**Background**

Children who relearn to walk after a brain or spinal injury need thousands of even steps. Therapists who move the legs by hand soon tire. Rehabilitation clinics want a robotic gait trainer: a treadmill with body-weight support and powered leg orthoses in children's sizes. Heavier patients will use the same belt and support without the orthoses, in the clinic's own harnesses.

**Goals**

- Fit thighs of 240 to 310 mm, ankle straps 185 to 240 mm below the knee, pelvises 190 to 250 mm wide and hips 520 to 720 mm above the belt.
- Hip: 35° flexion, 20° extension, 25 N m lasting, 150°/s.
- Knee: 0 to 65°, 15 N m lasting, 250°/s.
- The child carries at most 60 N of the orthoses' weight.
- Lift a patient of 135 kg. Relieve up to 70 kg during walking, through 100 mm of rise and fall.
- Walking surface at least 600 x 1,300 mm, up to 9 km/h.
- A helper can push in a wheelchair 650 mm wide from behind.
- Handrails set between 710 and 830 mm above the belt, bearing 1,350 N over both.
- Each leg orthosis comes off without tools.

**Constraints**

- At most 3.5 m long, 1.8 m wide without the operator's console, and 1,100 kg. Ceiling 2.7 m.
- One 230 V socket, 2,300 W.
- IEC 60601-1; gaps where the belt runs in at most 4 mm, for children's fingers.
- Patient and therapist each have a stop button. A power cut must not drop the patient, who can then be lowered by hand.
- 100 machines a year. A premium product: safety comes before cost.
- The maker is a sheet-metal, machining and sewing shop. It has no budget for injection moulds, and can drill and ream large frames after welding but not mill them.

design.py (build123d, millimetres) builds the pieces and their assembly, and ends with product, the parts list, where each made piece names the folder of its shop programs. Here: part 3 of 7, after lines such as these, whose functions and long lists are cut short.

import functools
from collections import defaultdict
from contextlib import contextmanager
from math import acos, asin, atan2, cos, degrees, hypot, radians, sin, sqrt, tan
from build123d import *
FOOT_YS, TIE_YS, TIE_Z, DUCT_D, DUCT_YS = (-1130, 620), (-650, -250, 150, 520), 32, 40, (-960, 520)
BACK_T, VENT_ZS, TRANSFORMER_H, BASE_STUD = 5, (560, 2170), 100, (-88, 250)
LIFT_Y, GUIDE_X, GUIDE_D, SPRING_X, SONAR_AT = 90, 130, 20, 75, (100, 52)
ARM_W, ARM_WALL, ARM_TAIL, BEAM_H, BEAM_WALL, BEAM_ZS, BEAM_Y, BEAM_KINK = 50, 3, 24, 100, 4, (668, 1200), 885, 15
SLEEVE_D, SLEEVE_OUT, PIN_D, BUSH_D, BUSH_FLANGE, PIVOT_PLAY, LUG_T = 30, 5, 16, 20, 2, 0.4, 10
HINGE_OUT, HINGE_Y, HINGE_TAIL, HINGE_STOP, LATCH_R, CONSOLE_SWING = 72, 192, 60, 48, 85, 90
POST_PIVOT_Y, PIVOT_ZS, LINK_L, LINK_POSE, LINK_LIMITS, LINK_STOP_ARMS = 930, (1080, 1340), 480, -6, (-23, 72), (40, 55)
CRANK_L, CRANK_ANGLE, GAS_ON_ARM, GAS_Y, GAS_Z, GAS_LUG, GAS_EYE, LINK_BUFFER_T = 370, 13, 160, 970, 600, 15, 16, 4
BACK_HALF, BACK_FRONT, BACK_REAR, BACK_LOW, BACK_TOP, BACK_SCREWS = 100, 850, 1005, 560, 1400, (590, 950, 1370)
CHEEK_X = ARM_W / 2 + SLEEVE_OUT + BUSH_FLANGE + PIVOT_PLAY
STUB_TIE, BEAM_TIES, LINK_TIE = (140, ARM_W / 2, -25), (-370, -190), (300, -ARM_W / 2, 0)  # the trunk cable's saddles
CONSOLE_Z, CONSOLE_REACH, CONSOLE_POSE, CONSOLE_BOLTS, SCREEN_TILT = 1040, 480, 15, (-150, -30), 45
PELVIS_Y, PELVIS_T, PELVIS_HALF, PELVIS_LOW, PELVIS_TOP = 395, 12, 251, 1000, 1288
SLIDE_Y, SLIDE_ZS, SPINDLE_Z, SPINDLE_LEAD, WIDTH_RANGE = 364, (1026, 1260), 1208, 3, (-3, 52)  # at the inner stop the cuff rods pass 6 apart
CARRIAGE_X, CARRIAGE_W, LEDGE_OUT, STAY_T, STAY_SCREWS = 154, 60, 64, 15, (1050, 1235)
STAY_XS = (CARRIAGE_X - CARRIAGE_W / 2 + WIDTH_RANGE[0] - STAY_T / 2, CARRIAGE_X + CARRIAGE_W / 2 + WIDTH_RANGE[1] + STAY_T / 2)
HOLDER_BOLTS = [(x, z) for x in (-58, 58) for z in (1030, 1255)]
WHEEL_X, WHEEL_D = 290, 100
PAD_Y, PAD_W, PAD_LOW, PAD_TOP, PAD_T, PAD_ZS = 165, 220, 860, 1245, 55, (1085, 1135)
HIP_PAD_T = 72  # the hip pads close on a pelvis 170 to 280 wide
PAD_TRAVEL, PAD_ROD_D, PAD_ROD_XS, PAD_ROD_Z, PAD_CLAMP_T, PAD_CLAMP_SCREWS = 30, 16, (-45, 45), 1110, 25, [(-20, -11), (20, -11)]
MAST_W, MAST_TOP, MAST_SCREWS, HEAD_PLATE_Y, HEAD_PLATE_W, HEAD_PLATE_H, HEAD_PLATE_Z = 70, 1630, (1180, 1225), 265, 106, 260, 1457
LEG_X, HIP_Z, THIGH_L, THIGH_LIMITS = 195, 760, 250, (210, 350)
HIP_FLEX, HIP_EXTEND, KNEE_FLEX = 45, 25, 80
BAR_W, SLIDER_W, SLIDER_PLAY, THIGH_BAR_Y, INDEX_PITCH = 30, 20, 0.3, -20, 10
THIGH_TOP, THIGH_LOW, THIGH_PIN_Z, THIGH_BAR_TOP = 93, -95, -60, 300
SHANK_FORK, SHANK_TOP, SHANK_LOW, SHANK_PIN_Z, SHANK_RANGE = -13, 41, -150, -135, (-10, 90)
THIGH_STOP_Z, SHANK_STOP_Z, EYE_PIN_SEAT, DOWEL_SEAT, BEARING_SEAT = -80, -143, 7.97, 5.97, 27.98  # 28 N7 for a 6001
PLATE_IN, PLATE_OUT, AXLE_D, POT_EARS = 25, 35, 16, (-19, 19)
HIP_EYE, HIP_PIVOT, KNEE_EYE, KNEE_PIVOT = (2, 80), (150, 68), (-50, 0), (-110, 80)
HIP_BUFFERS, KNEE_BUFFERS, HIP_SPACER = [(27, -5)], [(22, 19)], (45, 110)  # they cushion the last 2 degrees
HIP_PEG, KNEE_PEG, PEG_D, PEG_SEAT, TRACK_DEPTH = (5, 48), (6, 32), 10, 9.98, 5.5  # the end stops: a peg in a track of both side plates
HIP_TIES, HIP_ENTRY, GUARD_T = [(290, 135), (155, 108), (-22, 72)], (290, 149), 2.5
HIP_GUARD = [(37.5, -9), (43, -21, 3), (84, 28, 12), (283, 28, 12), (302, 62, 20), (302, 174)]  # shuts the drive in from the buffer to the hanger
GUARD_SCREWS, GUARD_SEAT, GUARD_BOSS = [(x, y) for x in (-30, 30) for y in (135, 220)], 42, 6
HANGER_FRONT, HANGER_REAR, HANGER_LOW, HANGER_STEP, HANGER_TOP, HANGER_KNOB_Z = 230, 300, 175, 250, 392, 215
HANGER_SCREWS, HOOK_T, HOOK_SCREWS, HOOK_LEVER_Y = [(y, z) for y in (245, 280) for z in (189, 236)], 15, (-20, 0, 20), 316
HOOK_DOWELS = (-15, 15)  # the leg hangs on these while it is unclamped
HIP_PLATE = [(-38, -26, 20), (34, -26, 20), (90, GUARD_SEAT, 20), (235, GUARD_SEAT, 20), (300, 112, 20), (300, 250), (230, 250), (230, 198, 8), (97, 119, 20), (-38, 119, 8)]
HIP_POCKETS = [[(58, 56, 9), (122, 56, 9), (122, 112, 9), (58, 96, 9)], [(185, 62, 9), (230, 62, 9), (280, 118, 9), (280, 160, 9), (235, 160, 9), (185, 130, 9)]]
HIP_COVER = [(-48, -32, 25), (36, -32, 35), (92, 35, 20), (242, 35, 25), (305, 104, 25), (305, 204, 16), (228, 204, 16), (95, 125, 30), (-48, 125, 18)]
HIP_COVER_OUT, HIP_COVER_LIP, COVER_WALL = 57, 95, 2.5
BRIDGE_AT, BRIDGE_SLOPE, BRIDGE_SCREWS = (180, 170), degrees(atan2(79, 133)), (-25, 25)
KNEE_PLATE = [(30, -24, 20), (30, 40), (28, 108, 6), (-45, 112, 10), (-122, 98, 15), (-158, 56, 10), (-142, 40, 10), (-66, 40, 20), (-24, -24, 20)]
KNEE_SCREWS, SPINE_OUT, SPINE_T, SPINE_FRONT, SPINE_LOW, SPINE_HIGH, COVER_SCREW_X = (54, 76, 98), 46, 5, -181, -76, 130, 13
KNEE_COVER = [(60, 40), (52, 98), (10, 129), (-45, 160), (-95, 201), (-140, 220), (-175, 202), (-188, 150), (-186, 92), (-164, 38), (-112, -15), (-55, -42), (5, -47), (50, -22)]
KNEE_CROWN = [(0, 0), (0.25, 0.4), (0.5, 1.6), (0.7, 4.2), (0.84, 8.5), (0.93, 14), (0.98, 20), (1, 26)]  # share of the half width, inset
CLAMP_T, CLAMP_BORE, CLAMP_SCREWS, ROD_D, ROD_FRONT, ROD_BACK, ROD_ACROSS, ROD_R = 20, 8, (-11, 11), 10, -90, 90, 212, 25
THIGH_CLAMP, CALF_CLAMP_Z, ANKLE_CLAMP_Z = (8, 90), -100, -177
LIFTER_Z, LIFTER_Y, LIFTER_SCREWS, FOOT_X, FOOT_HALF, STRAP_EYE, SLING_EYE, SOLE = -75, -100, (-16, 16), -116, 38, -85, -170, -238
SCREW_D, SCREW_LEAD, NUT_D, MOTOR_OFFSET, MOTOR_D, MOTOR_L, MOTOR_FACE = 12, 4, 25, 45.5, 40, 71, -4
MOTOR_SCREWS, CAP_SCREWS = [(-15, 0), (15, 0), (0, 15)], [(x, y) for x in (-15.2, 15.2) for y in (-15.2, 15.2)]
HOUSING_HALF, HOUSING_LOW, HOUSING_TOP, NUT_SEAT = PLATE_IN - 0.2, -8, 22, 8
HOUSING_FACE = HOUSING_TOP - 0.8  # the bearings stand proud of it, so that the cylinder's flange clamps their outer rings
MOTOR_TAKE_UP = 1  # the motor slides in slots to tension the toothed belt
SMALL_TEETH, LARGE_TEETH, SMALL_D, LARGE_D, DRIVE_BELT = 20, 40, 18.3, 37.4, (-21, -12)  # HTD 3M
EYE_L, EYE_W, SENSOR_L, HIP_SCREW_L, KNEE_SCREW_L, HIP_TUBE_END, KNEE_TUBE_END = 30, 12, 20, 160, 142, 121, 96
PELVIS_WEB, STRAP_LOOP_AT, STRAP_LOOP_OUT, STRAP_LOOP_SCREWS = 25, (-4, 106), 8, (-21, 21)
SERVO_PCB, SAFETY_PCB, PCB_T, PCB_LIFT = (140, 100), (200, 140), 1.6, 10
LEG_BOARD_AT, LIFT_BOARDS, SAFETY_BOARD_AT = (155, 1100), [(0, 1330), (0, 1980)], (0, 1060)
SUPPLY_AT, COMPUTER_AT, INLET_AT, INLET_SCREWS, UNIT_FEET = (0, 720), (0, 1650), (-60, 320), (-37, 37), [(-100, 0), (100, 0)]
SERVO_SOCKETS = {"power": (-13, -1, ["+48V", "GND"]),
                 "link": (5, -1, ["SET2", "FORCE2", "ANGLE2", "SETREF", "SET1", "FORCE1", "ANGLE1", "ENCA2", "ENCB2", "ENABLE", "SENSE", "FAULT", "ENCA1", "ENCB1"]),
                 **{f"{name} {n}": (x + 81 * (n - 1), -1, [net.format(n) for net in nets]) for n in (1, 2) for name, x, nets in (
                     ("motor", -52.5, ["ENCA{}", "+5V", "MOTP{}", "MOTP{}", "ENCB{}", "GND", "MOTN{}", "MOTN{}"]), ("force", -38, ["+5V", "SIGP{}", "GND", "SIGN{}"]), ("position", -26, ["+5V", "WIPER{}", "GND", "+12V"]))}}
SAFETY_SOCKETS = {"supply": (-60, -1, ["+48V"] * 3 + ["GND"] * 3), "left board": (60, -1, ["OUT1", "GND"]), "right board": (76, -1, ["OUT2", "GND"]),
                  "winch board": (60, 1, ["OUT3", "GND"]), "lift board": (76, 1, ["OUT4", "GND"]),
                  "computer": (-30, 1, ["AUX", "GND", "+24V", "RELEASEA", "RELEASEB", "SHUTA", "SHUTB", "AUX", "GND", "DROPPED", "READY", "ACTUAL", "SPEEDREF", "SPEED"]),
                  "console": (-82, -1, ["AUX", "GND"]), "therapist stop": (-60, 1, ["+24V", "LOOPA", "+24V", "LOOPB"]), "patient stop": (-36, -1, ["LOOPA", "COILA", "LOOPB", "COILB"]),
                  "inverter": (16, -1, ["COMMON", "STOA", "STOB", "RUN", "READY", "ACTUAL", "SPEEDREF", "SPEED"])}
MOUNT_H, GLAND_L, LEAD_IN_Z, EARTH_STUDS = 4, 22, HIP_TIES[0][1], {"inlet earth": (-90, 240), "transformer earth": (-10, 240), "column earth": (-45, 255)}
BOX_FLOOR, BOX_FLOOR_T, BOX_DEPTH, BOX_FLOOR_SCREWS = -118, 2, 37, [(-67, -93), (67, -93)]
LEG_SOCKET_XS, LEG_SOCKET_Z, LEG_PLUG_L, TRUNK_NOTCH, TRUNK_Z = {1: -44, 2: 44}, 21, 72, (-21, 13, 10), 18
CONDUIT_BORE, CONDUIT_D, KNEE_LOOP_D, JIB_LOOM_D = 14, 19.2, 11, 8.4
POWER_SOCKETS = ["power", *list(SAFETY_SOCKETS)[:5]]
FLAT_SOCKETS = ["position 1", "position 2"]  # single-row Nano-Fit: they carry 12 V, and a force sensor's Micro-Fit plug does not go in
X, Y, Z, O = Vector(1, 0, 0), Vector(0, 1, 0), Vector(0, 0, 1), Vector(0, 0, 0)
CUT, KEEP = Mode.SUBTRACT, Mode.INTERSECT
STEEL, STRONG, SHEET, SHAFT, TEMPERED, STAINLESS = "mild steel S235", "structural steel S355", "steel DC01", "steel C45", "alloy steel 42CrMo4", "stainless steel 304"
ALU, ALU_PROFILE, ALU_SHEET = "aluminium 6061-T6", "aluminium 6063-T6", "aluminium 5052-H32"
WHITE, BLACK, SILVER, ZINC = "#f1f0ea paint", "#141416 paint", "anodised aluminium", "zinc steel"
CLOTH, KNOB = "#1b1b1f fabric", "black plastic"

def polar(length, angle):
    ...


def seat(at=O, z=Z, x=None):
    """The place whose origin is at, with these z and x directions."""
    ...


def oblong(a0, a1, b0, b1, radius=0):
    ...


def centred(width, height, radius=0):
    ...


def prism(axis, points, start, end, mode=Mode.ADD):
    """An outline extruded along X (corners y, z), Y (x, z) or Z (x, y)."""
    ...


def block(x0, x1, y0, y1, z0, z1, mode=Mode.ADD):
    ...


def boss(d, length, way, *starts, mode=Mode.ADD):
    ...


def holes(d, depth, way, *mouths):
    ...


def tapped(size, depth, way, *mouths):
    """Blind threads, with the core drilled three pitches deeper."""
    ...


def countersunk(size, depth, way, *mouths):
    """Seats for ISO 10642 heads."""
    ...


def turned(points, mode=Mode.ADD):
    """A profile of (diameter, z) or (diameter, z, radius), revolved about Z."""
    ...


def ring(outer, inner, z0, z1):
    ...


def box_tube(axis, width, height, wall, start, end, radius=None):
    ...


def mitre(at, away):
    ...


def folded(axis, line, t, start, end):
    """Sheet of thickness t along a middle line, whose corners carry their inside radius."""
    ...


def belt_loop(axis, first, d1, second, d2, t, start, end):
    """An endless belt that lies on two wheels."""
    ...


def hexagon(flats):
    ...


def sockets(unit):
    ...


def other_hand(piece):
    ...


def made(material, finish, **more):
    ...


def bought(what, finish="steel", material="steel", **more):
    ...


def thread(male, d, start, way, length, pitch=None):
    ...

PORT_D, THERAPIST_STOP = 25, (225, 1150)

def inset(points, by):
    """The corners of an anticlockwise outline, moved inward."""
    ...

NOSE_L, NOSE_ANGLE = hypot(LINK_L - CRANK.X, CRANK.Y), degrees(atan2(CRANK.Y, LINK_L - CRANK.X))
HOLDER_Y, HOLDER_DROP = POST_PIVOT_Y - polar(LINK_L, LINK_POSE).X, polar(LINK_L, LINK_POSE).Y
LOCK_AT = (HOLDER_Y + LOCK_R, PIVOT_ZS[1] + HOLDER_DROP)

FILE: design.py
@made(STEEL, WHITE)
def make_lower_link():
    with BuildPart() as p:
        box_tube(X, ARM_W, ARM_W, ARM_WALL, -ARM_TAIL, LINK_L + ARM_TAIL)
        holes(SLEEVE_D, ARM_W, Z, (0, 0, -ARM_W / 2), (LINK_L, 0, -ARM_W / 2))
        holes(3, ARM_WALL, Y, LINK_TIE)
    return p.part


@made(STEEL, WHITE)
def make_upper_link():
    with BuildPart() as p:
        box_tube(X, ARM_W, ARM_W, ARM_WALL, -ARM_TAIL, CRANK_L + 30)
        mitre((CRANK_L, 0, 0), polar(1, -(CRANK_ANGLE + NOSE_ANGLE) / 2))
        holes(SLEEVE_D, ARM_W, Z, (0, 0, -ARM_W / 2))
    return p.part


@made(STEEL, WHITE)
def make_upper_link_nose():
    with BuildPart() as p:
        box_tube(X, ARM_W, ARM_W, ARM_WALL, -30, NOSE_L + ARM_TAIL)
        mitre(O, polar(-1, (CRANK_ANGLE + NOSE_ANGLE) / 2))
        holes(SLEEVE_D, ARM_W, Z, (NOSE_L, 0, -ARM_W / 2))
    return p.part


@made(STEEL, WHITE)
def make_gas_spring_lug():
    with BuildPart() as p:
        prism(Z, [(-35, GAS_LUG), (-14, -14, 10), (14, -14, 10), (50, GAS_LUG)], -GAS_EYE / 2 - LUG_T, -GAS_EYE / 2)
        holes(10, LUG_T, -Z, Z * (-GAS_EYE / 2))
    return p.part


@made(STEEL, WHITE)
def make_gas_spring_foot():
    spine = BACK_REAR - 10 - GAS_Y
    with BuildPart() as p:
        prism(Z, [(-18, spine), (-15, -15, 12), (15, -15, 12), (35, spine)], -GAS_EYE / 2 - LUG_T, -GAS_EYE / 2)
        holes(10, LUG_T, -Z, Z * (-GAS_EYE / 2))
    return p.part


@bought("polyurethane buffer sleeve 24 x 16 x 64, 90 Shore A", "black rubber", "rubber")
def make_link_buffer():  # on the parallelogram's stop pins
    with BuildPart() as p:
        ring(PIN_D + 2 * LINK_BUFFER_T, PIN_D, PIVOT_PLAY - CHEEK_X, CHEEK_X - PIVOT_PLAY)
    return p.part


# Frame, legs and half the links weigh 560 N. It lifts 585 to 530 N over the walking heights, 510 at 40 degrees and 610 at both ends; its seals rub with 15 N at the hips.
GAS_SPRING = "gas spring 40/14, stroke 250, 1550 N, progression 10%, seal friction 45 N, grease chamber and groove end damping for use rod up"


@bought(GAS_SPRING, BLACK, grams=900)
def make_gas_cylinder():
    with BuildPart() as p:
        prism(Z, oblong(-12, 32, -12, 12, 11), 0.1 - GAS_EYE / 2, GAS_EYE / 2 - 0.1)
        boss(40, 325, X, (28, 0, 0))
        holes(14.1, 300, -X, (353, 0, 0))
        holes(12.1, GAS_EYE, Z, Z * (-GAS_EYE / 2))
    return p.part


@bought(GAS_SPRING, "chrome", grams=440)
def make_gas_rod():
    with BuildPart() as p:
        prism(Z, oblong(-32, 12, -12, 12, 11), 0.1 - GAS_EYE / 2, GAS_EYE / 2 - 0.1)
        boss(14, 305, -X, (-28, 0, 0))
        holes(12.1, GAS_EYE, Z, Z * (-GAS_EYE / 2))
    return p.part


@made(STEEL, WHITE)
def make_holder_cheek():
    front, (y, z) = PELVIS_Y + PELVIS_T + 10, LOCK_AT
    with BuildPart() as p:
        prism(X, [(front, PELVIS_LOW), (HOLDER_Y + 28, PELVIS_LOW, 20), (HOLDER_Y + 28, z - 45, 20), (y + 18, z - 18, 15), (y + 18, 1320, 20), (front, 1320)], -LUG_T / 2, LUG_T / 2)
        holes(16, LUG_T, X, (-LUG_T / 2, y, z))
        holes(PIN_D + 0.2, LUG_T, X, *[(-LUG_T / 2, HOLDER_Y, z + HOLDER_DROP) for z in PIVOT_ZS])
    return p.part


@made(STEEL, WHITE)
def make_holder_web():
    with BuildPart() as p:
        prism(Y, oblong(-72, 72, PELVIS_LOW, PELVIS_TOP, 8), 0, 10)
        holes(9, 10, Y, *[(x, 0, z) for x, z in HOLDER_BOLTS])
    return p.part


# ================================================================ console (x along the arm, the operator at +y)
SCREEN = Pos(0, 85, 22) * Rot(-SCREEN_TILT, 0, 0) * Pos(0, -140)
VESA, STAND_SCREWS = [(x, y) for x in (-50, 50) for y in (-50, 50)], [(-60, 136), (60, 136)]  # VESA 100


@made(STEEL, WHITE)
def make_console_arm():
    with BuildPart() as p:
        box_tube(X, ARM_W, ARM_W, ARM_WALL, -HINGE_TAIL, CONSOLE_REACH)
        holes(SLEEVE_D, ARM_W, Z, (0, 0, -ARM_W / 2))
        holes(6.6, ARM_W, Z, *[(CONSOLE_REACH + x, 0, -ARM_W / 2) for x in CONSOLE_BOLTS])
        holes(11, ARM_WALL, -Z, *[(CONSOLE_REACH + x, 0, ARM_W / 2) for x in CONSOLE_BOLTS])
    return p.part


@made(STEEL, WHITE)
def make_console_tray():
    with BuildPart() as p:
        folded(X, [(-60, -70), (-60, -2, 4), (280, -2, 4), (280, -70)], 4, -200, 200)
        holes(6.6, 4, -Z, *[(x, 0) for x in CONSOLE_BOLTS], *STAND_SCREWS)
    return p.part


@made(SHEET, WHITE)
def make_console_cheek():
    with BuildPart() as p:
        prism(X, [(-62, -70), (282, -70), (282, 0, 8), (-62, 0, 8)], -1.5, 1.5)
    return p.part


@made(SHEET, WHITE)
def make_screen_stand():
    top = (SCREEN * Pos(0, -75, -1.5)).position
    with BuildPart() as p:
        folded(X, [(150, 1.5), (top.Y + (top.Z - 1.5) / tan(radians(SCREEN_TILT)), 1.5, 4), (top.Y, top.Z)], 3, -80, 80)
        holes(6.6, 3, Z, *STAND_SCREWS)
        holes(4.5, 3, -SCREEN.z_axis.direction, *[(SCREEN * Pos(*at)).position for at in VESA])
    return p.part


@bought("medical touch panel PC 15 inch, 48 V 60 W, Ethernet", "#dfe2e6 plastic", "ABS", grams=4800, threads=[thread(False, 4, at, Z, 10) for at in VESA])
def make_interface_pc():
    with BuildPart() as p:
        prism(Z, centred(390, 280, 10), 0, 40)
        prism(Z, centred(340, 230), 38, 40, CUT)
        holes(4, 10, Z, *VESA)
        sockets("interface")
    return p.part


@bought("sealed wireless keyboard", "white plastic", "ABS", grams=500)
def make_keyboard():
    with BuildPart() as p:
        prism(Z, centred(320, 120, 6), 0, 12)
        with BuildSketch(Plane.XY.offset(12)):
            with GridLocations(21, 21, 14, 5):
                Rectangle(17, 17)
        extrude(amount=2)
    return p.part


# ================================================================ electrics
def board_holes(size):
    return [(x, y) for x, y, _ in centred(size[0] - 10, size[1] - 10)]

def circuit_board(size, headers):
    with BuildPart() as p:
        prism(Z, centred(*size), 0, PCB_T)
        holes(3.2, PCB_T, Z, *board_holes(size))
        for name, (x, edge, nets) in headers.items():  # pegs of the Nano-Fit, Mini-Fit and Micro-Fit headers
            if name in FLAT_SOCKETS:
                holes(1.7, PCB_T, Z, *[(x + side * 1.25 * (len(nets) - 1), edge * (size[1] / 2 - 3.2)) for side in (1, -1)])
            else:
                spread, depth = (1.05 * len(nets) - 2.1, 6.6) if name in POWER_SOCKETS else (0.75 * len(nets) - 3.64, 4.6)
                holes(3, PCB_T, Z, *{(x + side * spread * (len(nets) > 4), edge * (size[1] / 2 - depth)) for side in (1, -1)})
    return p.part


@made("FR4", "green")
def make_servo_board():
    return circuit_board(SERVO_PCB, SERVO_SOCKETS)


@made("FR4", "green")
def make_safety_board():
    return circuit_board(SAFETY_PCB, SAFETY_SOCKETS)


@bought("hexagon spacer M3 x 10, male and female", "nickel", "brass", threads=[thread(True, 3, O, -Z, 5), thread(False, 3, Z * PCB_LIFT, -Z, 7)])
def make_board_spacer():
    with BuildPart() as p:
        prism(Z, hexagon(5.5), 0, PCB_LIFT)
        boss(3, 5, -Z, O)
        holes(3, 7, -Z, Z * PCB_LIFT)
    return p.part


def wall_unit(name, height, depth):
    with BuildPart() as p:
        prism(Z, centred(216, height, 3), 0, 3)
        prism(Z, centred(180, height, 3), 3, depth)
        holes(5.5, 3, Z, *UNIT_FEET)
        sockets(name)
    return p.part


@bought("medical power supply 230 V to 48 V 21 A 1000 W", "aluminium", "aluminium", grams=1900)
def make_power_supply():
    return wall_unit("supply", 130, 62)


@bought("fanless real-time PC with analogue input and output cards, 48 V 40 W", "dark grey paint", "aluminium", grams=2600)
def make_control_computer():
    return wall_unit("computer", 160, 62)


@bought("medical isolating transformer 230 V to 230 V 2500 VA with inrush limiter and thermal cut-out", "black plastic", "steel", grams=18500)
def make_transformer():
    with BuildPart() as p:
        turned([(9, 0), (200, 0), (200, TRANSFORMER_H, 14), (40, TRANSFORMER_H), (40, 10), (9, 10)])
    return p.part


@bought("flanged mains inlet IEC 60320 C20 with filter and two-pole 16 A breaker switch, 230 V", KNOB, "PA6", grams=180)
def make_mains_inlet():
    with BuildPart() as p:
        prism(Z, centred(60, 34), -BACK_T, 30)
        prism(Z, centred(86, 42, 3), -BACK_T - 3, -BACK_T)
        prism(Z, oblong(-26, 4, -11, 11, 3), -BACK_T - 3, 14, CUT)
        holes(4.5, 3, -Z, *[(x, 0, -BACK_T) for x in INLET_SCREWS])
    return p.part


PANEL_STOP = "panel emergency stop button 22 mm with ring nut, two NC contacts, 24 V 2 A"


@bought(PANEL_STOP, KNOB, "PA6", threads=[thread(False, 22, O, Z, 5, 1)])
def make_button_ring_nut():
    with BuildPart() as p:
        ring(29, 22, 0, 5)
    return p.part


@bought(PANEL_STOP, "#d3281c plastic", "PA6", grams=45, threads=[thread(True, 22, O, -Z, 14, 1)])
def make_therapist_stop_button():
    with BuildPart() as p:
        turned([(0, -22), (22, -22), (22, 0), (30, 0), (30, 14), (20, 14), (20, 20), (40, 20), (40, 34, 8), (0, 34)])
    return p.part


def cable_gland(bore):
    with BuildPart() as p:
        turned([(0, -7), (PORT_D, -7), (PORT_D, 8), (28, 8), (28, GLAND_L, 5), (0, GLAND_L)])
        prism(Z, hexagon(29), 0, 5)
        holes(bore, GLAND_L, Z, O)
        holes(20, 12, Z, Z * -7)
    return p.part


GLAND = dict(finish=KNOB, material="PA6", threads=[thread(True, PORT_D, O, -Z, 7, 1.5)])


@bought("cable gland M25 x 1.5, 13 to 18", **GLAND)
def make_trunk_gland():
    return cable_gland(15.2)


@bought("conduit fitting M25 x 1.5 for corrugated conduit 11.4", **GLAND)
def make_lead_gland():
    return cable_gland(11.4)


@bought("cable gland M25 x 1.5, 7 to 12", **GLAND)
def make_console_gland():
    return cable_gland(11.1)


def tie_mount(size):
    with BuildPart() as p:
        prism(Z, centred(size, size, 1), 0, 1)
        block(-3.5, 3.5, -3, 3, 1, MOUNT_H)
        block(-2, 2, -3, 3, 1, 2.8, CUT)
    return p.part


@bought("self-adhesive cable tie mount 12.5 x 12.5", "white plastic", "PA6")
def make_tie_mount():
    return tie_mount(12.5)


@bought("self-adhesive cable tie mount 20 x 20", "white plastic", "PA6")
def make_large_tie_mount():
    return tie_mount(20)


@bought("screw-on cable tie saddle 12.5 x 12.5 for M3", "white plastic", "PA6")
def make_tie_saddle():
    with BuildPart() as p:
        prism(Z, centred(12.5, 12.5, 1), 0, MOUNT_H)
        block(-2, 2, -7, 7, 1, 2.8, CUT)
        holes(3.4, 1, Z, O)
        holes(6.4, MOUNT_H, Z, Z)
    return p.part


@made(SHEET, ZINC)
def make_socket_plate():
    middle = BOX_FLOOR + BOX_FLOOR_T / 2
    with BuildPart() as p:
        folded(X, [(-86, BOX_FLOOR_T / 2), (middle, BOX_FLOOR_T / 2, BOX_FLOOR_T), (middle, BOX_DEPTH - 0.5)], BOX_FLOOR_T, -74.5, 74.5)
        holes(4.5, BOX_FLOOR_T, Z, *BOX_FLOOR_SCREWS)
        holes(20.3, BOX_FLOOR_T, Y, *[(x, BOX_FLOOR, LEG_SOCKET_Z) for x in LEG_SOCKET_XS.values()])
        prism(Y, oblong(*TRUNK_NOTCH, BOX_DEPTH + 10, 3), BOX_FLOOR, BOX_FLOOR + BOX_FLOOR_T, CUT)
    return p.part


@bought("split cable entry grommet 34 x 27 for two cables", "black rubber", "rubber")
def make_trunk_grommet():
    left, right, low = TRUNK_NOTCH
    with BuildPart() as p:
        prism(Y, oblong(*TRUNK_NOTCH, BOX_DEPTH, 3), BOX_FLOOR, BOX_FLOOR + BOX_FLOOR_T)
        for y in (BOX_FLOOR - 3, BOX_FLOOR + BOX_FLOOR_T):
            prism(Y, oblong(left - 2, right + 2, low - 2, BOX_DEPTH, 3), y, y + 3)
        for socket in ("power", "link"):
            holes(KINDS[socket][1], 20, Y, (SERVO_SOCKETS[socket][0], BOX_FLOOR - 10, TRUNK_Z))
    return p.part


def leg_socket():
    with BuildPart() as p:
        turned([(0, -10), (20, -10), (20, 0), (23, 0), (23, 20), (19, 20), (19, 8), (0, 8)])
        prism(Z, hexagon(25), 0, 4)
    return p.part


def leg_plug():
    with BuildPart() as p:
        turned([(0, 8), (18.8, 8), (18.8, 20), (23, 20), (23, 10), (27, 10), (28, 11), (28, 29), (27, 30), (24, 30), (24, 60), (21, 60), (21, LEG_PLUG_L, 3), (0, LEG_PLUG_L)])
        prism(Z, hexagon(24.5), 56, 64)
    return p.part


SOCKET = dict(finish="nickel", material="brass", grams=45, threads=[thread(True, 20, O, -Z, 10, 1.5), thread(True, 23, Z * 20, -Z, 12, 1)])
PLUG = dict(finish="nickel", material="brass", grams=95, threads=[thread(False, 23, Z * 10, Z, 10, 1)])


@bought("screened panel socket M23, 12 contacts of 8 A, thread M20 x 1.5", **SOCKET)
def make_hip_socket():
    return leg_socket()


@bought("screened panel socket M23, 19 contacts of 8 A, thread M20 x 1.5", **SOCKET)
def make_knee_socket():
    return leg_socket()


@bought("screened cable plug M23, 12 pins of 8 A, with a seal for several cables", **PLUG)
def make_hip_plug():
    return leg_plug()


@bought("screened cable plug M23, 19 pins of 8 A, with a seal for several cables", **PLUG)
def make_knee_plug():
    return leg_plug()


@bought("earthing lock nut M20 x 1.5", "nickel", "brass", threads=[thread(False, 20, O, Z, 4, 1.5)])
def make_socket_nut():
    with BuildPart() as p:
        prism(Z, hexagon(24), 0, 4)
        holes(20, 4, Z, O)
    return p.part


def duct_bush(bore):
    with BuildPart() as p:
        turned([(bore, 3), (bore, -6), (28, -12), (DUCT_D - 2, -12), (DUCT_D + 0.08, -9), (DUCT_D + 0.08, 0), (48, 0), (48, 3, 2)])
    return p.part


@bought("split rubber bush for a 40 hole and corrugated conduit 19.2", "black rubber", "rubber")
def make_duct_bush():
    return duct_bush(CONDUIT_D)


@bought("split rubber bush for a 40 hole and a bundle of 8 to 9", "black rubber", "rubber")
def make_roof_bush():
    return duct_bush(JIB_LOOM_D)


# ================================================================ pelvis frame
BOX_SCREWS, PAD_BRACKET_X = [(-30, 62), (30, 62)], STAY_XS[0] - STAY_T / 2 - 2


@made(ALU, SILVER)
def make_pelvis_plate():
    with BuildPart() as p:
        prism(Y, oblong(-PELVIS_HALF, PELVIS_HALF, PELVIS_LOW, PELVIS_TOP, 4), 0, PELVIS_T)
        holes(8, PELVIS_T, Y, *[(x, 0, z) for x, z in HOLDER_BOLTS])
        holes(8, PELVIS_T, Y, *[(0, 0, z) for z in MAST_SCREWS])
        for side in (1, -1):
            x, z = side * LEG_BOARD_AT[0], LEG_BOARD_AT[1]
            prism(Y, oblong(side * 132, side * 226, 1178, 1258, 14), 0, PELVIS_T, CUT)
            holes(6.6, PELVIS_T, Y, *[(side * a, 0, b) for a in STAY_XS for b in STAY_SCREWS])
            holes(3, PELVIS_T, Y, *[(x + a, 0, z + b) for a, b in board_holes(SERVO_PCB)])
            holes(4, PELVIS_T, Y, *[(x + a, 0, z + b) for a, b in BOX_SCREWS + BOX_FLOOR_SCREWS])
    return p.part


@made(ALU, SILVER)
def make_pelvis_stay():
    rear = PELVIS_Y - SLIDE_Y
    with BuildPart() as p:
        prism(X, [(-24, PELVIS_LOW, 6), (rear, PELVIS_LOW), (rear, PELVIS_TOP), (-24, PELVIS_TOP, 6)], -STAY_T / 2, STAY_T / 2)
        holes(GUIDE_D, STAY_T, X, *[(-STAY_T / 2, 0, z) for z in SLIDE_ZS])
        holes(14, STAY_T, X, (-STAY_T / 2, 0, SPINDLE_Z))
        tapped(6, 12, -Y, *[(0, rear, z) for z in STAY_SCREWS])
        holes(6, 16, Y, *[(0, -24, z) for z in SLIDE_ZS])
        holes(6.6, STAY_T, X, *[(-STAY_T / 2, 0, z) for z in PAD_ZS])
    return p.part


@bought("ground guide shaft 20 h6 x 502", "chrome")
def make_pelvis_guide():
    with BuildPart() as p:
        boss(GUIDE_D, 2 * PELVIS_HALF, Z, (0, 0, -PELVIS_HALF))
    return p.part


def carriage(side):
    ledge, lever = HIP_Z + HANGER_TOP, side * (LEG_X - CARRIAGE_X)
    with BuildPart() as p:
        prism(X, [(HANGER_REAR, 960), (318, 960), (318, 1002, 9), (390, 1002, 6), (390, 1050, 6), (330, 1050, 12), (330, 1118, 12), (390, 1172, 12), (390, 1284, 6), (340, 1284, 6), (340, ledge, 9), (HANGER_REAR, ledge)], -CARRIAGE_W / 2, CARRIAGE_W / 2)
        prism(X, [(HANGER_REAR, 960), (318, 960), (318, 1002, 9), (330, 1002), (330, ledge), (HANGER_REAR, ledge)], *sorted((0, side * LEDGE_OUT)))  # passes in front of the outer stay
        holes(6.2, 12, -Z, *[(lever + x, HOOK_LEVER_Y, ledge) for x in HOOK_DOWELS])
        holes(24, CARRIAGE_W, X, *[(-CARRIAGE_W / 2, SLIDE_Y, z) for z in SLIDE_ZS])
        holes(20.2, CARRIAGE_W, X, (-CARRIAGE_W / 2, SLIDE_Y, SPINDLE_Z))
        holes(42, 11, X * side, (-side * CARRIAGE_W / 2, SLIDE_Y, SPINDLE_Z))
        tapped(4, 9, X * side, *[(side * (11 - CARRIAGE_W / 2), SLIDE_Y + y, SPINDLE_Z) for y in (-15, 15)])
        tapped(8, 18, -Z, (lever, HOOK_LEVER_Y, ledge))
        holes(9, 18, Y, (lever, HANGER_REAR, HIP_Z + HANGER_KNOB_Z))
    return p.part


@made(ALU, SILVER)
def make_left_carrier():
    return carriage(1)


@made(ALU, SILVER)
def make_right_carrier():
    return carriage(-1)


WIDTH_SCREW = "lead screw Tr14 x 3 with machined ends and flanged bronze nut"


@bought(WIDTH_SCREW, "stainless steel", "stainless steel")
def make_width_screw():
    inner, outer = STAY_XS[0] + STAY_T / 2 + 0.1, STAY_XS[1] - STAY_T / 2 - 0.1
    with BuildPart() as p:
        turned([(0, inner - STAY_T), (10, inner - STAY_T), (10, inner), (14, inner), (14, outer), (10, outer), (10, WHEEL_X + 22), (0, WHEEL_X + 22)])
        block(4, 6, -5, 5, WHEEL_X + 1, WHEEL_X + 22, CUT)
    return p.part


@bought(WIDTH_SCREW, "bronze", "phosphor bronze")
def make_width_nut():
    with BuildPart() as p:
        turned([(14.1, -24), (20, -24), (20, 0), (40, 0), (40, 5), (14.1, 5)])
        holes(4.5, 5, Z, (-15, 0), (15, 0))
    return p.part


@bought("set collar DIN 705 A 10", "stainless steel", "stainless steel", threads=[thread(False, 5, (5, 0, 5), X, 5)])
def make_width_collar():
    with BuildPart() as p:
        ring(20, 10, 0, 10)
        holes(5, 10, X, Z * 5)
    return p.part


@bought("disc handwheel 100 with crank handle, bore 10", KNOB, "PA6-GF30", grams=190, threads=[thread(False, 5, (4, 0, 6), X, 9)])
def make_handwheel():
    with BuildPart() as p:
        turned([(10, 0), (26, 0), (28, 11), (78, 22), (80, 17), (WHEEL_D, 17, 4), (WHEEL_D, 37, 4), (80, 37), (76, 29), (30, 27), (0, 27), (0, 22), (10, 22)])
        boss(14, 30, Z, (39, 0, 28))
        boss(18, 33, Z, (39, 0, 58))
        with Locations((39, 0, 90)):
            Sphere(8.9)
        holes(5, 12, X, (3, 0, 6))
    return p.part


PAD_WEB_Y = PAD_Y + PAD_TRAVEL


@made(ALU_SHEET, BLACK)
def make_pad_bracket():
    edge = PAD_BRACKET_X
    with BuildPart() as p:
        folded(Z, [(-edge, SLIDE_Y + 20), (-edge, PAD_WEB_Y + 2, 6), (edge, PAD_WEB_Y + 2, 6), (edge, SLIDE_Y + 20)], 4, PAD_ZS[0] - 20, PAD_ZS[1] + 20)
        holes(6.6, 2 * edge + 4, X, *[(-edge - 2, SLIDE_Y, z) for z in PAD_ZS])
        holes(PAD_ROD_D + 1, 4, Y, *[(x, PAD_WEB_Y, PAD_ROD_Z) for x in PAD_ROD_XS])
        countersunk(6, 4, Y, *[(x, PAD_WEB_Y, PAD_ROD_Z + z) for x, z in PAD_CLAMP_SCREWS])
    return p.part


@made(ALU, SILVER)
def make_pad_clamp():  # slit from rod to rod, so that one lever squeezes both
    with BuildPart() as p:
        prism(Y, centred(2 * PAD_ROD_XS[1] + PAD_ROD_D + 6, 36, 11), 0, PAD_CLAMP_T)
        holes(PAD_ROD_D + 0.05, PAD_CLAMP_T, Y, *[X * x for x in PAD_ROD_XS])
        block(*PAD_ROD_XS, 0, PAD_CLAMP_T, -3.5, 3.5, CUT)
        holes(9, 18, Z, Y * (PAD_CLAMP_T / 2))
        holes(8, 18, -Z, Y * (PAD_CLAMP_T / 2))
        tapped(6, 14, Y, *[(x, 0, z) for x, z in PAD_CLAMP_SCREWS])
    return p.part


@made("stainless steel 303", "stainless steel")
def make_pad_rod():
    length = 2 * PAD_TRAVEL + 4 + PAD_CLAMP_T
    with BuildPart() as p:
        turned([(0, 0), (PAD_ROD_D - 1, 0), (PAD_ROD_D, 0.5), (PAD_ROD_D, length), (20, length), (20, length + 3.5), (19, length + 4), (0, length + 4)])
        tapped(8, 16, Z, O)
    return p.part


@made(ALU_SHEET, BLACK)
def make_pad_plate():
    with BuildPart() as p:
        prism(Y, oblong(-PAD_W / 2, PAD_W / 2, PAD_LOW, PAD_TOP, 30), -6, 0)
        countersunk(8, 6, Y, *[(x, -6, PAD_ROD_Z) for x in PAD_ROD_XS])
    return p.part


def cushion(width, height, thick, corner):
    with BuildPart() as p:
        with BuildSketch():
            RectangleRounded(width, height, corner)
        extrude(amount=thick, taper=2)
        fillet(p.edges().group_by(Axis.Z)[-1], corner / 2)
    return p.part


@made("foam", "#17171a rubber")
def make_back_pad():  # self-skinning polyurethane
    return cushion(PAD_W, PAD_TOP - PAD_LOW, PAD_T - 6, 30)


@made("foam", "#17171a rubber")
def make_hip_pad():  # self-skinning polyurethane
    return cushion(90, 95, HIP_PAD_T, 22)


@made(ALU, WHITE)
def make_mast():
    with BuildPart() as p:
        prism(Y, oblong(-MAST_W / 2, MAST_W / 2, MAST_SCREWS[0] - 18, MAST_TOP, 5), -10, 0)
        holes(9, 10, -Y, *[(0, 0, z) for z in MAST_SCREWS])
        holes(5.5, 10, -Y, *[(x, 0, HEAD_PLATE_Z + 12) for x in (-14, 14)])
    return p.part


@made(ALU, SILVER)
def make_mast_arm():
    with BuildPart() as p:
        block(-25, 25, HEAD_PLATE_Y, PELVIS_Y - 10, -10, 10)
        tapped(5, 12, Y, *[(x, HEAD_PLATE_Y) for x in (-14, 14)])
        tapped(5, 12, -Y, *[(x, PELVIS_Y - 10) for x in (-14, 14)])
    return p.part


@made(ALU_SHEET, "#24385c paint")
def make_upper_pad_plate():
    with BuildPart() as p:
        prism(Y, centred(HEAD_PLATE_W, HEAD_PLATE_H, 16), -4, 0)
        holes(5.5, 4, -Y, (-14, 0, 12), (14, 0, 12))
    return p.part


@bought("self-adhesive hook tape 86 x 52", CLOTH, "PA6")
def make_hook_tape():
    with BuildPart() as p:
        prism(Y, centred(86, 52, 2), -2, 0)
    return p.part


@made("PA12", "#c8cacd paint")
def make_board_cover():
    with BuildPart() as p:
        prism(Z, oblong(-78, 78, BOX_FLOOR, 56, 2), 0, BOX_DEPTH + 3)
        prism(Z, oblong(-42, 42, 50, 69, 4), 0, 4)
        prism(Z, oblong(-75, 75, BOX_FLOOR - 10, 53, 3), 0, BOX_DEPTH, CUT)
        holes(4.5, 4, Z, *BOX_SCREWS)
        with BuildSketch(Plane.XY.offset(BOX_DEPTH)):
            with GridLocations(10, 55, 11, 2):
                SlotOverall(36, 3, rotation=90)
        extrude(amount=3, mode=CUT)
    return p.part


# ================================================================ ball screw drive
@made(ALU, SILVER)
def make_nut_housing():
    with BuildPart() as p:
        prism(Z, oblong(-HOUSING_HALF, HOUSING_HALF, -24, 24, 4), HOUSING_LOW, HOUSING_FACE)
        prism(Z, [(-HOUSING_HALF, 0), (HOUSING_HALF, 0), (HOUSING_HALF, MOTOR_OFFSET + 21, 20), (-HOUSING_HALF, MOTOR_OFFSET + 21, 20)], HOUSING_LOW, MOTOR_FACE)
        turned([(0, HOUSING_LOW), (29, HOUSING_LOW), (29, NUT_SEAT - 1), (34, NUT_SEAT - 1), (34, NUT_SEAT), (37, NUT_SEAT), (37, HOUSING_FACE - 0.5), (38, HOUSING_FACE), (0, HOUSING_FACE)], CUT)  # two 71805
        with BuildSketch(Plane.XY.offset(MOTOR_FACE)):
            for width, places in ((15.1, [(0, 0)]), (3.4, MOTOR_SCREWS)):
                with Locations(Y * MOTOR_OFFSET), Locations(*places):
                    SlotOverall(width + MOTOR_TAKE_UP, width, rotation=90)
        extrude(amount=HOUSING_LOW - MOTOR_FACE, mode=CUT)
        tapped(3, 7.5, -Z, *[(x, y, HOUSING_FACE) for x, y in CAP_SCREWS])
        holes(6, 2 * HOUSING_HALF, X, (-HOUSING_HALF, 0, 0))
    return p.part


def guide_cylinder(end):
    top = HOUSING_TOP
    with BuildPart() as p:
        turned([(34, top), (49, top), (49, top + 7), (18, top + 7, 2), (18, end - 0.5), (17, end), (13, end), (13, top + 4), (34, top + 4)])
        holes(3.4, 7, Z, *[(x, y, top) for x, y in CAP_SCREWS])
    return p.part


@made(ALU, SILVER)
def make_long_guide_cylinder():
    return guide_cylinder(HIP_TUBE_END)


@made(ALU, SILVER)
def make_short_guide_cylinder():
    return guide_cylinder(KNEE_TUBE_END)


BALL_SCREW = "ball screw 12 x 4 with driven nut and wipers"


@bought(BALL_SCREW, grams=140, threads=[thread(True, NUT_D, (0, 0, -30), Z, 10, 1.5)])
def make_ball_nut():  # its thread runs on under the pulley, so that the lock ring clamps the stack
    with BuildPart() as p:
        turned([(SCREW_D + 0.06, -30), (NUT_D, -30), (NUT_D, HOUSING_TOP), (28, HOUSING_TOP), (28, HOUSING_TOP + 3), (SCREW_D + 0.06, HOUSING_TOP + 3)])
    return p.part


def ball_screw(length):
    with BuildPart() as p:
        turned([(0, -8), (8, -8), (8, 0), (SCREW_D, 0), (SCREW_D, length - 1), (SCREW_D - 2, length), (0, length)])
    return p.part


@bought(BALL_SCREW, grams=125, threads=[thread(True, 8, O, -Z, 8)])
def make_long_ball_screw():
    return ball_screw(HIP_SCREW_L)


@bought(BALL_SCREW, grams=110, threads=[thread(True, 8, O, -Z, 8)])
def make_short_ball_screw():
    return ball_screw(KNEE_SCREW_L)


@made("stainless steel 303", "stainless steel")
def make_nut_spacer():
    with BuildPart() as p:
        ring(28, NUT_D + 0.1, -11, NUT_SEAT)
    return p.part


@bought("slotted lock nut M25 x 1.5", "blackened steel", threads=[thread(False, NUT_D, O, Z, 7, 1.5)])
def make_lock_ring():
    with BuildPart() as p:
        ring(36, NUT_D, 0, 7)
        with PolarLocations(18, 4):
            Box(4, 5, 14, mode=CUT)
    return p.part


def belt_teeth(d, teeth):
    holes(1.9, 11, Z, *[polar(d / 2 - 0.25, 360 * (k + 0.5) / teeth) + Z * (DRIVE_BELT[0] - 1) for k in range(teeth)])


@bought("toothed pulley HTD 3M, 40 teeth, bore 25", "aluminium", "aluminium", threads=[thread(False, 4, (NUT_D / 2, 0, -16.5), X, 6)])
def make_nut_pulley():
    with BuildPart() as p:
        ring(LARGE_D, NUT_D, -22, -11)
        belt_teeth(LARGE_D, LARGE_TEETH)
        holes(4, 10, X, (10, 0, -16.5))
    return p.part


@bought("flanged toothed pulley HTD 3M, 20 teeth, bore 6", "aluminium", "aluminium", threads=[thread(False, 4, (2.5, 0, -26.5), X, 5)])
def make_motor_pulley():
    with BuildPart() as p:
        turned([(6, -30), (16, -30), (16, -23), (22, -23), (22, -22), (SMALL_D, -22), (SMALL_D, -11), (22, -11), (22, -10), (6, -10)])
        belt_teeth(SMALL_D, SMALL_TEETH)
        holes(4, 10, X, (0, 0, -26.5))
    return p.part


@bought("toothed belt HTD 183-3M-9, 3 mm pitch", "black rubber", "rubber", grams=5)
def make_toothed_belt():
    with BuildPart() as p:
        belt_loop(Z, (0, MOTOR_OFFSET), SMALL_D, (0, 0), LARGE_D, 1.3, *DRIVE_BELT)
    return p.part


SERVO = "coreless brushed DC motor 40 x 71, 48 V 150 W, 0.18 N m, 7500 rpm, with encoder"


@bought(SERVO, BLACK, grams=390, threads=[thread(False, 3, at, Z, 5) for at in MOTOR_SCREWS])
def make_servo_motor():
    with BuildPart() as p:
        turned([(6.06, -2), (15, -2), (15, 0), (MOTOR_D, 0), (MOTOR_D, MOTOR_L), (30, MOTOR_L), (30, MOTOR_L + 10), (0, MOTOR_L + 10), (0, 66), (33, 66), (33, 7), (6.06, 7)])
        holes(3, 5, Z, *MOTOR_SCREWS)
    return p.part


@bought(SERVO, "copper", grams=110)
def make_servo_rotor():
    with BuildPart() as p:
        turned([(0, -26), (6, -26), (6, 7.1), (32, 7.1), (32, 65.9), (0, 65.9)])
        block(2.5, 4, -3, 3, -26, -8, CUT)
    return p.part


@bought("in-line strain-gauge force sensor 3 kN, M8", "stainless steel", "stainless steel", grams=55, threads=[thread(True, 8, O, -Z, 10), thread(False, 8, Z * SENSOR_L, -Z, 9)])
def make_force_sensor():
    with BuildPart() as p:
        turned([(0, -10), (8, -10), (8, 0), (22, 0), (24, 1), (24, SENSOR_L), (8, SENSOR_L), (8, SENSOR_L - 9), (0, SENSOR_L - 9)])
    return p.part


@made("aluminium 7075-T6", SILVER)
def make_screw_eye():
    with BuildPart() as p:
        prism(X, [(-10, -10, 10), (10, -10, 10), (10, 8, 10), (8, EYE_L), (-8, EYE_L), (-10, 8, 10)], -EYE_W / 2, EYE_W / 2)
        holes(12, EYE_W, X, (-EYE_W / 2, 0, 0))
        tapped(8, 12.5, -Z, (0, 0, EYE_L))
    return p.part


# ================================================================ legs
def drive_seat(pivot, eye, motor_side):
    """A drive's own frame within its link."""
    return seat((0, *pivot), (Vector(0, *pivot) - Vector(0, *eye)).normalized(), X * motor_side)


HIP_DRIVE, KNEE_DRIVE = drive_seat(HIP_PIVOT, HIP_EYE, -1), drive_seat(KNEE_PIVOT, KNEE_EYE, 1)
BRIDGE = Pos(0, *BRIDGE_AT) * Rot(BRIDGE_SLOPE, 0, 0)
BRIDGE_BOLTS = [tuple((BRIDGE * Pos(0, y, -9)).position)[1:] for y in (-12, 12)]
SPINE_BAR = KNEE_DRIVE * Pos(0, 7 - SPINE_OUT)
COVER_SEATS = [seat((0, SPINE_FRONT, SPINE_HIGH), -Y), KNEE_DRIVE * seat((0, -SPINE_OUT - SPINE_T, SPINE_LOW), -Y)]
COVER_BOSS, COVER_LINK, COVER_DOME = 5, seat((0, -80, 178), (0, 0.65, 0.76), X), (-85, 105)


def stop_track(peg, swing):
    """The path of a peg through its swing, with 0.5 of room at the sides and none at the ends."""
    radius, angle = hypot(*peg), degrees(atan2(peg[1], peg[0]))
    short = degrees(0.5 / radius)
    with BuildSketch(Plane.YZ.offset(PLATE_IN)) as track:
        with BuildLine(mode=Mode.PRIVATE) as path:
            CenterArc(O, radius, angle + swing[0] + short, swing[1] - swing[0] - 2 * short)
        SlotArc(path.edge(), PEG_D + 1)
    return track.sketch


def joint_plate(shape, pivot, buffers, screws, track):
    """A side plate with the seats of a 6001 and of the drive's needle bearing."""
    prism(X, shape, PLATE_IN, PLATE_OUT)
    extrude(track, TRACK_DEPTH, dir=X, mode=CUT)
    holes(BEARING_SEAT, 8, X, (PLATE_IN, 0, 0))
    holes(24, 10, X, (PLATE_IN, 0, 0))
    holes(12, 10, X, (PLATE_IN, *pivot))
    holes(4, 10, X, *[(PLATE_IN, y, 0) for y in POT_EARS])
    holes(8, 5, X, *[(PLATE_IN, *at) for at in buffers])
    holes(6.6, 10, X, *[(PLATE_IN, *at) for at in screws])
    holes(11, 6, -X, *[(PLATE_OUT, *at) for at in screws])


@made(ALU, SILVER)
def make_left_hip_plate():
    track = stop_track(HIP_PEG, (-HIP_FLEX, HIP_EXTEND))
    with BuildPart() as p:
        joint_plate(HIP_PLATE, HIP_PIVOT, HIP_BUFFERS, HANGER_SCREWS + BRIDGE_BOLTS + [HIP_SPACER], track)
        for pocket in HIP_POCKETS:  # their floors keep fingers from the screw and the belt
            prism(X, pocket, PLATE_IN, PLATE_OUT - GUARD_T, CUT)
        holes(3, 10, X, *[(PLATE_IN, *at) for at in HIP_TIES + [HIP_ENTRY]])
        tapped(4, 8, Z, *[(x, y, GUARD_SEAT) for x, y in GUARD_SCREWS if x > 0])
        holes(4, 10, X, *[(PLATE_IN, STRAP_LOOP_AT[0] + y, STRAP_LOOP_AT[1]) for y in STRAP_LOOP_SCREWS])
    return p.part


@made(ALU, SILVER)
def make_right_hip_plate():
    return other_hand(make_left_hip_plate())


KNEE_BOLTS = [(THIGH_BAR_Y, z) for z in KNEE_SCREWS] + [tuple(SPINE_BAR.position)[1:]]


@made(ALU, SILVER)
def make_left_knee_plate():
    track = stop_track(KNEE_PEG, (0, KNEE_FLEX))
    with BuildPart() as p:
        joint_plate(KNEE_PLATE, KNEE_PIVOT, KNEE_BUFFERS, KNEE_BOLTS, track)
        holes(5, 10, X, *[(PLATE_IN, THIGH_CLAMP[0], THIGH_CLAMP[1] + z) for z in CLAMP_SCREWS])
        prism(X, [(-36, 54, 9), (-36, 98, 9), (-92, 88, 9), (-92, 54, 9)], PLATE_IN, PLATE_OUT, CUT)
    return p.part


@made(ALU, SILVER)
def make_right_knee_plate():
    return other_hand(make_left_knee_plate())


@made(ALU, SILVER)
def make_leg_hanger():
    with BuildPart() as p:
        block(-PLATE_OUT, PLATE_OUT, HANGER_FRONT, HANGER_REAR, HANGER_STEP, HANGER_TOP)
        block(-PLATE_IN, PLATE_IN, HANGER_FRONT, HANGER_REAR, HANGER_LOW, HANGER_STEP)
        prism(Y, oblong(-28, 28, HANGER_STEP + 8, HANGER_TOP - 24, 11), HANGER_REAR - 58, HANGER_REAR, CUT)
        for side in (1, -1):
            tapped(6, 14, X * -side, *[(side * PLATE_IN, *at) for at in HANGER_SCREWS])
        tapped(6, 14, -Z, *[(x, HANGER_FRONT + 18, HANGER_TOP) for x in HOOK_SCREWS])
        tapped(8, 16, -Y, (0, HANGER_REAR, HANGER_KNOB_Z))
    return p.part


@made(ALU, SILVER)
def make_hanger_hook():
    with BuildPart() as p:
        prism(Z, oblong(-PLATE_OUT, PLATE_OUT, HANGER_FRONT, HOOK_LEVER_Y + 14, 3), 0, HOOK_T)
        holes(6.6, HOOK_T, Z, *[(x, HANGER_FRONT + 18) for x in HOOK_SCREWS])
        holes(11, 10, -Z, *[(x, HANGER_FRONT + 18, HOOK_T) for x in HOOK_SCREWS])
        holes(9, HOOK_T, Z, (0, HOOK_LEVER_Y))
        holes(DOWEL_SEAT, HOOK_T, Z, *[(x, HOOK_LEVER_Y) for x in HOOK_DOWELS])
    return p.part


@bought("ball knob 32 with stud M8 x 30", KNOB, "bakelite", grams=40, threads=[thread(True, 8, O, -Z, 30)])
def make_ball_knob():
    with BuildPart() as p:
        turned([(0, -30), (8, -30), (8, 0), (16, 0), (16, 8), (32, 14, 10), (32, 38, 15), (0, 38)])
    return p.part


@made(ALU, SILVER)
def make_hip_bridge():
    with BuildPart() as p:
        block(-PLATE_IN, PLATE_IN, -32, 32, -16, -1)
        holes(5, 16, -Z, *[(0, y) for y in BRIDGE_SCREWS])
        for side in (1, -1):
            tapped(6, 14, X * -side, *[(side * PLATE_IN, y, -9) for y in (-12, 12)])
    return p.part


@made(ALU, SILVER)
def make_plate_spacer():
    with BuildPart() as p:
        block(-PLATE_IN, PLATE_IN, -7, 7, -7, 7)
        holes(5, 14, Y, (0, -7, 0))
        for side in (1, -1):
            tapped(6, 14, X * -side, (side * PLATE_IN, 0, 0))
    return p.part


@made("stainless steel 303", "stainless steel")
def make_joint_axle():
    half = [(11, PLATE_IN + 8), (12, PLATE_IN + 7.5), (12, PLATE_IN), (AXLE_D - 1, PLATE_IN), (AXLE_D + 0.02, PLATE_IN - 1)]
    with BuildPart() as p:
        turned([(0, PLATE_IN + 8), *half, *[(d, -z) for d, z in half[::-1]], (0, -PLATE_IN - 8)])
        holes(6, 12.7, -Z, (0, 0, PLATE_IN + 8))
        holes(5.8, 15, -Z, (0, 0, PLATE_IN + 8))
    return p.part


@made("rubber NR", "black rubber")
def make_joint_buffer():
    with BuildPart() as p:
        ring(16, 8, -PLATE_IN, PLATE_IN)
    return p.part


POT = "conductive plastic potentiometer 5 k, flange mount, splined shaft 6"


@bought(POT, "#2a4a9a plastic", "PBT-GF30", grams=18)
def make_potentiometer():
    with BuildPart() as p:
        prism(Z, centred(48, 14, 6), 0, 3)
        boss(28, 10, Z, O)
        holes(6.1, 8, Z, O)
        holes(4.5, 3, Z, *[(x, 0) for x in POT_EARS])
    return p.part


@bought(POT, grams=4)
def make_potentiometer_shaft():
    with BuildPart() as p:
        boss(6.02, 18, -Z, (0, 0, 8))
    return p.part


SLIDER_BORE = SLIDER_W + SLIDER_PLAY  # broached
THIGH_SECTION = oblong(-BAR_W / 2, BAR_W / 2, THIGH_BAR_Y - BAR_W / 2, BAR_W / 2, 2)
THIGH_BORE = oblong(-SLIDER_BORE / 2, SLIDER_BORE / 2, THIGH_BAR_Y - SLIDER_BORE / 2, THIGH_BAR_Y + SLIDER_BORE / 2)
SHANK_SECTION, SHANK_BORE = centred(BAR_W, BAR_W, 2), centred(SLIDER_BORE, SLIDER_BORE)
KNEE_HORN = [(BAR_W / 2, SHANK_TOP, 9), (-2, SHANK_TOP, 9)]

@made(ALU, SILVER)
def make_thigh_tube():
    with BuildPart() as p:
        prism(Z, THIGH_SECTION, THIGH_LOW, THIGH_TOP)
        prism(Z, THIGH_BORE, THIGH_LOW, THIGH_TOP, CUT)
        prism(Y, oblong(-EYE_W / 2 - 0.2, EYE_W / 2 + 0.2, HIP_EYE[1] - 24, THIGH_TOP + 10, 5.5), THIGH_BAR_Y, BAR_W, CUT)
        block(-BAR_W, BAR_W, -5, BAR_W, THIGH_LOW, -32, CUT)
        holes(AXLE_D, BAR_W, X, (-BAR_W / 2, 0, 0))
        holes(EYE_PIN_SEAT, BAR_W, X, (-BAR_W / 2, *HIP_EYE))
        holes(PEG_SEAT, BAR_W, X, (-BAR_W / 2, *HIP_PEG))
        holes(10, BAR_W, X, (-BAR_W / 2, THIGH_BAR_Y, THIGH_PIN_Z))
        holes(5, 9, -Y, (0, BAR_W / 2, 0))
        holes(7, 6, Y, (0, THIGH_BAR_Y - BAR_W / 2, 4))
        holes(4, 6, Y, (0, THIGH_BAR_Y - BAR_W / 2, THIGH_STOP_Z))
    return p.part


@made("aluminium 7075-T6", SILVER)
def make_thigh_bar():
    half, shoulder = SLIDER_W / 2, THIGH_LIMITS[0] + THIGH_LOW
    side = [(PLATE_IN, SHANK_TOP + 3), (PLATE_IN, shoulder), (half, shoulder), (half, THIGH_BAR_TOP)]
    with BuildPart() as p:
        prism(Y, side + [(-x, z) for x, z in side[::-1]], -half, half)
        prism(Y, oblong(-2.5, 2.5, THIGH_LIMITS[0] + THIGH_STOP_Z - 4, THIGH_LIMITS[1] + THIGH_STOP_Z + 2, 2.5), -half, 3 - half, CUT)  # for the end screw
        holes(5.1, SLIDER_W, X, *[(-half, 0, length + THIGH_PIN_Z) for length in range(THIGH_LIMITS[0], THIGH_LIMITS[1] + 1, INDEX_PITCH)])
        for way in (1, -1):
            tapped(6, 14, X * -way, *[(way * PLATE_IN, 0, z) for z in KNEE_SCREWS])
    return p.part


@made("aluminium 7075-T6", SILVER)
def make_knee_lever():  # the axle and the stop peg pin it in the shank tube's fork
    low, nose = SHANK_FORK + 0.5, KNEE_EYE[0] - 11
    with BuildPart() as p:
        prism(X, [(BAR_W / 2, low), *KNEE_HORN, (-9, 14, 6.5), (nose, 10, 9), (nose, -10, 9), (-BAR_W / 2, low)], -BAR_W / 2, BAR_W / 2)
        for side in (1, -1):
            block(*sorted((side * SLIDER_W / 2, side * BAR_W)), -BAR_W / 2 - 0.5, BAR_W, low, SHANK_TOP, CUT)
        block(-EYE_W / 2 - 0.2, EYE_W / 2 + 0.2, -70, -22, -30, 20, CUT)
        for d, at in ((AXLE_D, (0, 0)), (EYE_PIN_SEAT, KNEE_EYE), (PEG_SEAT, KNEE_PEG)):
            holes(d, BAR_W, X, (-BAR_W / 2, *at))
        holes(5, 9, -Y, Y * (BAR_W / 2))
    return p.part


@made(ALU, SILVER)
def make_shank_tube():
    with BuildPart() as p:
        prism(Z, SHANK_SECTION, SHANK_LOW, SHANK_TOP)
        prism(Z, SHANK_BORE, SHANK_LOW, SHANK_TOP, CUT)
        prism(X, [(BAR_W / 2, SHANK_LOW), *KNEE_HORN, (-BAR_W / 2, -7), (-BAR_W / 2, SHANK_LOW)], -BAR_W, BAR_W, KEEP)
        prism(Y, oblong(-SLIDER_BORE / 2, SLIDER_BORE / 2, SHANK_FORK - 4, SHANK_TOP + 10, 5.2), -BAR_W, BAR_W, CUT)
        holes(AXLE_D, BAR_W, X, (-BAR_W / 2, 0, 0))
        holes(PEG_SEAT, BAR_W, X, (-BAR_W / 2, *KNEE_PEG))
        holes(5, BAR_W, X, *[(-BAR_W / 2, 0, CALF_CLAMP_Z + z) for z in CLAMP_SCREWS])
        holes(10, BAR_W, X, (-BAR_W / 2, 0, SHANK_PIN_Z))
        holes(4, 6, Y, *[(0, -BAR_W / 2, LIFTER_Z + z) for z in LIFTER_SCREWS])
        holes(4, 6, -Y, (0, BAR_W / 2, SHANK_STOP_Z))
    return p.part


@made(ALU, SILVER)
def make_shank_bar():
    half, shoulder = SLIDER_W / 2, SHANK_LOW + SHANK_RANGE[0]
    with BuildPart() as p:
        block(-half, half, -half, half, shoulder, SHANK_FORK + SHANK_RANGE[0] - 1)
        block(-BAR_W / 2, BAR_W / 2, -half, half, ANKLE_CLAMP_Z - 17, shoulder)
        prism(Y, oblong(-2.5, 2.5, SHANK_STOP_Z + SHANK_RANGE[0] - 2, SHANK_STOP_Z + SHANK_RANGE[1] + 2, 2.5), half - 3, half, CUT)
        holes(5.1, SLIDER_W, X, *[(-half, 0, SHANK_PIN_Z + z) for z in range(SHANK_RANGE[0], SHANK_RANGE[1] + 1, INDEX_PITCH)])
        holes(5, BAR_W, X, *[(-BAR_W / 2, 0, ANKLE_CLAMP_Z + z) for z in CLAMP_SCREWS])
    return p.part


def hip_skin(wall):
    with BuildPart() as p:
        prism(X, inset(HIP_COVER, wall), -PLATE_OUT - wall, HIP_COVER_OUT - wall)
        fillet(p.edges().group_by(Axis.X)[-1], 11 - wall)
    return p.part


@made("PA12", WHITE)
def make_left_hip_cover():
    skin, room, up = hip_skin(0), hip_skin(COVER_WALL), BRIDGE.z_axis.direction
    with BuildPart() as p:
        add(skin)
        add(room, mode=CUT)
        prism(Y, [(-50, -50), (HIP_COVER_OUT - 9, -50), (HIP_COVER_OUT - 9, HIP_COVER_LIP, 8), (-50, HIP_COVER_LIP)], -60, 320, CUT)
        block(-50, PLATE_OUT + 1, HANGER_FRONT - 6, 320, 0, 220, CUT)
        prism(Y, oblong(0, HIP_COVER_OUT - 4, LEAD_IN_Z - 12, LEAD_IN_Z + 20, 6), 290, 320, CUT)  # the cables enter here
        boss(17, 5, up, *[(BRIDGE * Pos(0, y, -1)).position for y in BRIDGE_SCREWS])
        holes(5.5, 10, up, *[(BRIDGE * Pos(0, y, -1)).position for y in BRIDGE_SCREWS])
        holes(13, 5, up, *[(BRIDGE * Pos(0, y, COVER_BOSS - 1)).position for y in BRIDGE_SCREWS])
    return p.part


@made("PA12", WHITE)
def make_right_hip_cover():
    return other_hand(make_left_hip_cover())


@made("PA12", WHITE)
def make_left_hip_guard():
    floor, cheek = HIP_GUARD[2][1], PLATE_OUT - GUARD_T
    with BuildPart() as p:
        for x in (-PLATE_OUT, cheek):
            prism(X, [HIP_GUARD[0], *[(y, z, r + GUARD_T / 2) for y, z, r in HIP_GUARD[1:-1]], HIP_GUARD[-1], HIP_SPACER], x, x + GUARD_T)
        prism(X, inset(HIP_PLATE, -0.3), -PLATE_OUT, PLATE_OUT, CUT)
        prism(X, [HIP_SPACER, HIP_PIVOT, HIP_ENTRY, (HANGER_REAR, HANGER_STEP)], -PLATE_OUT, PLATE_OUT, CUT)
        folded(X, HIP_GUARD, GUARD_T, -PLATE_OUT, PLATE_OUT)
        for side in (1, -1):
            prism(X, inset(HIP_PLATE, -0.3), *sorted((side * (PLATE_IN - 0.3), side * PLATE_OUT)), CUT)
        boss(13, GUARD_SEAT - floor + GUARD_T / 2, -Z, *[(*at, GUARD_SEAT) for at in GUARD_SCREWS])
        holes(4.5, GUARD_BOSS, -Z, *[(*at, GUARD_SEAT) for at in GUARD_SCREWS])
        holes(8.5, 20, -Z, *[(*at, GUARD_SEAT - GUARD_BOSS) for at in GUARD_SCREWS])
        prism(Y, oblong(4, PLATE_OUT + 10, HIP_ENTRY[1], HANGER_STEP, 6), HANGER_REAR - 5, HANGER_REAR + 10, CUT)  # the hip's cables enter here
    return p.part


@made("PA12", WHITE)
def make_right_hip_guard():
    return other_hand(make_left_hip_guard())


def knee_skin(width, wall):
    """One side of the knee cover, lofted from the seam outward."""
    sections = []
    for share, by in KNEE_CROWN:
        x = share * (width - wall) - (0.5 if wall and not share else 0)
        sections.append(Wire([Edge.make_spline([Vector(x, *at) for at in inset(KNEE_COVER, by + wall * (1 - share ** 8 / 2))], periodic=True, parameters=list(range(len(KNEE_COVER) + 1)))]))
    return Solid.make_loft(sections)


def rod_blister(wall):
    z = THIGH_CLAMP[1]
    with BuildPart() as p:
        prism(X, [(60, z - 22 + wall), (60, z + 22 - wall), (-15, z + 22 - wall, 20), (-102 + wall, z + 13 - wall, 8 - wall), (-102 + wall, z - 13 + wall, 8 - wall), (-15, z - 22 + wall, 20)], 30 - wall, PLATE_OUT + CLAMP_T + 3 - wall)
        fillet(p.edges().group_by(Axis.X)[-1], 5 - wall)
    return p.part
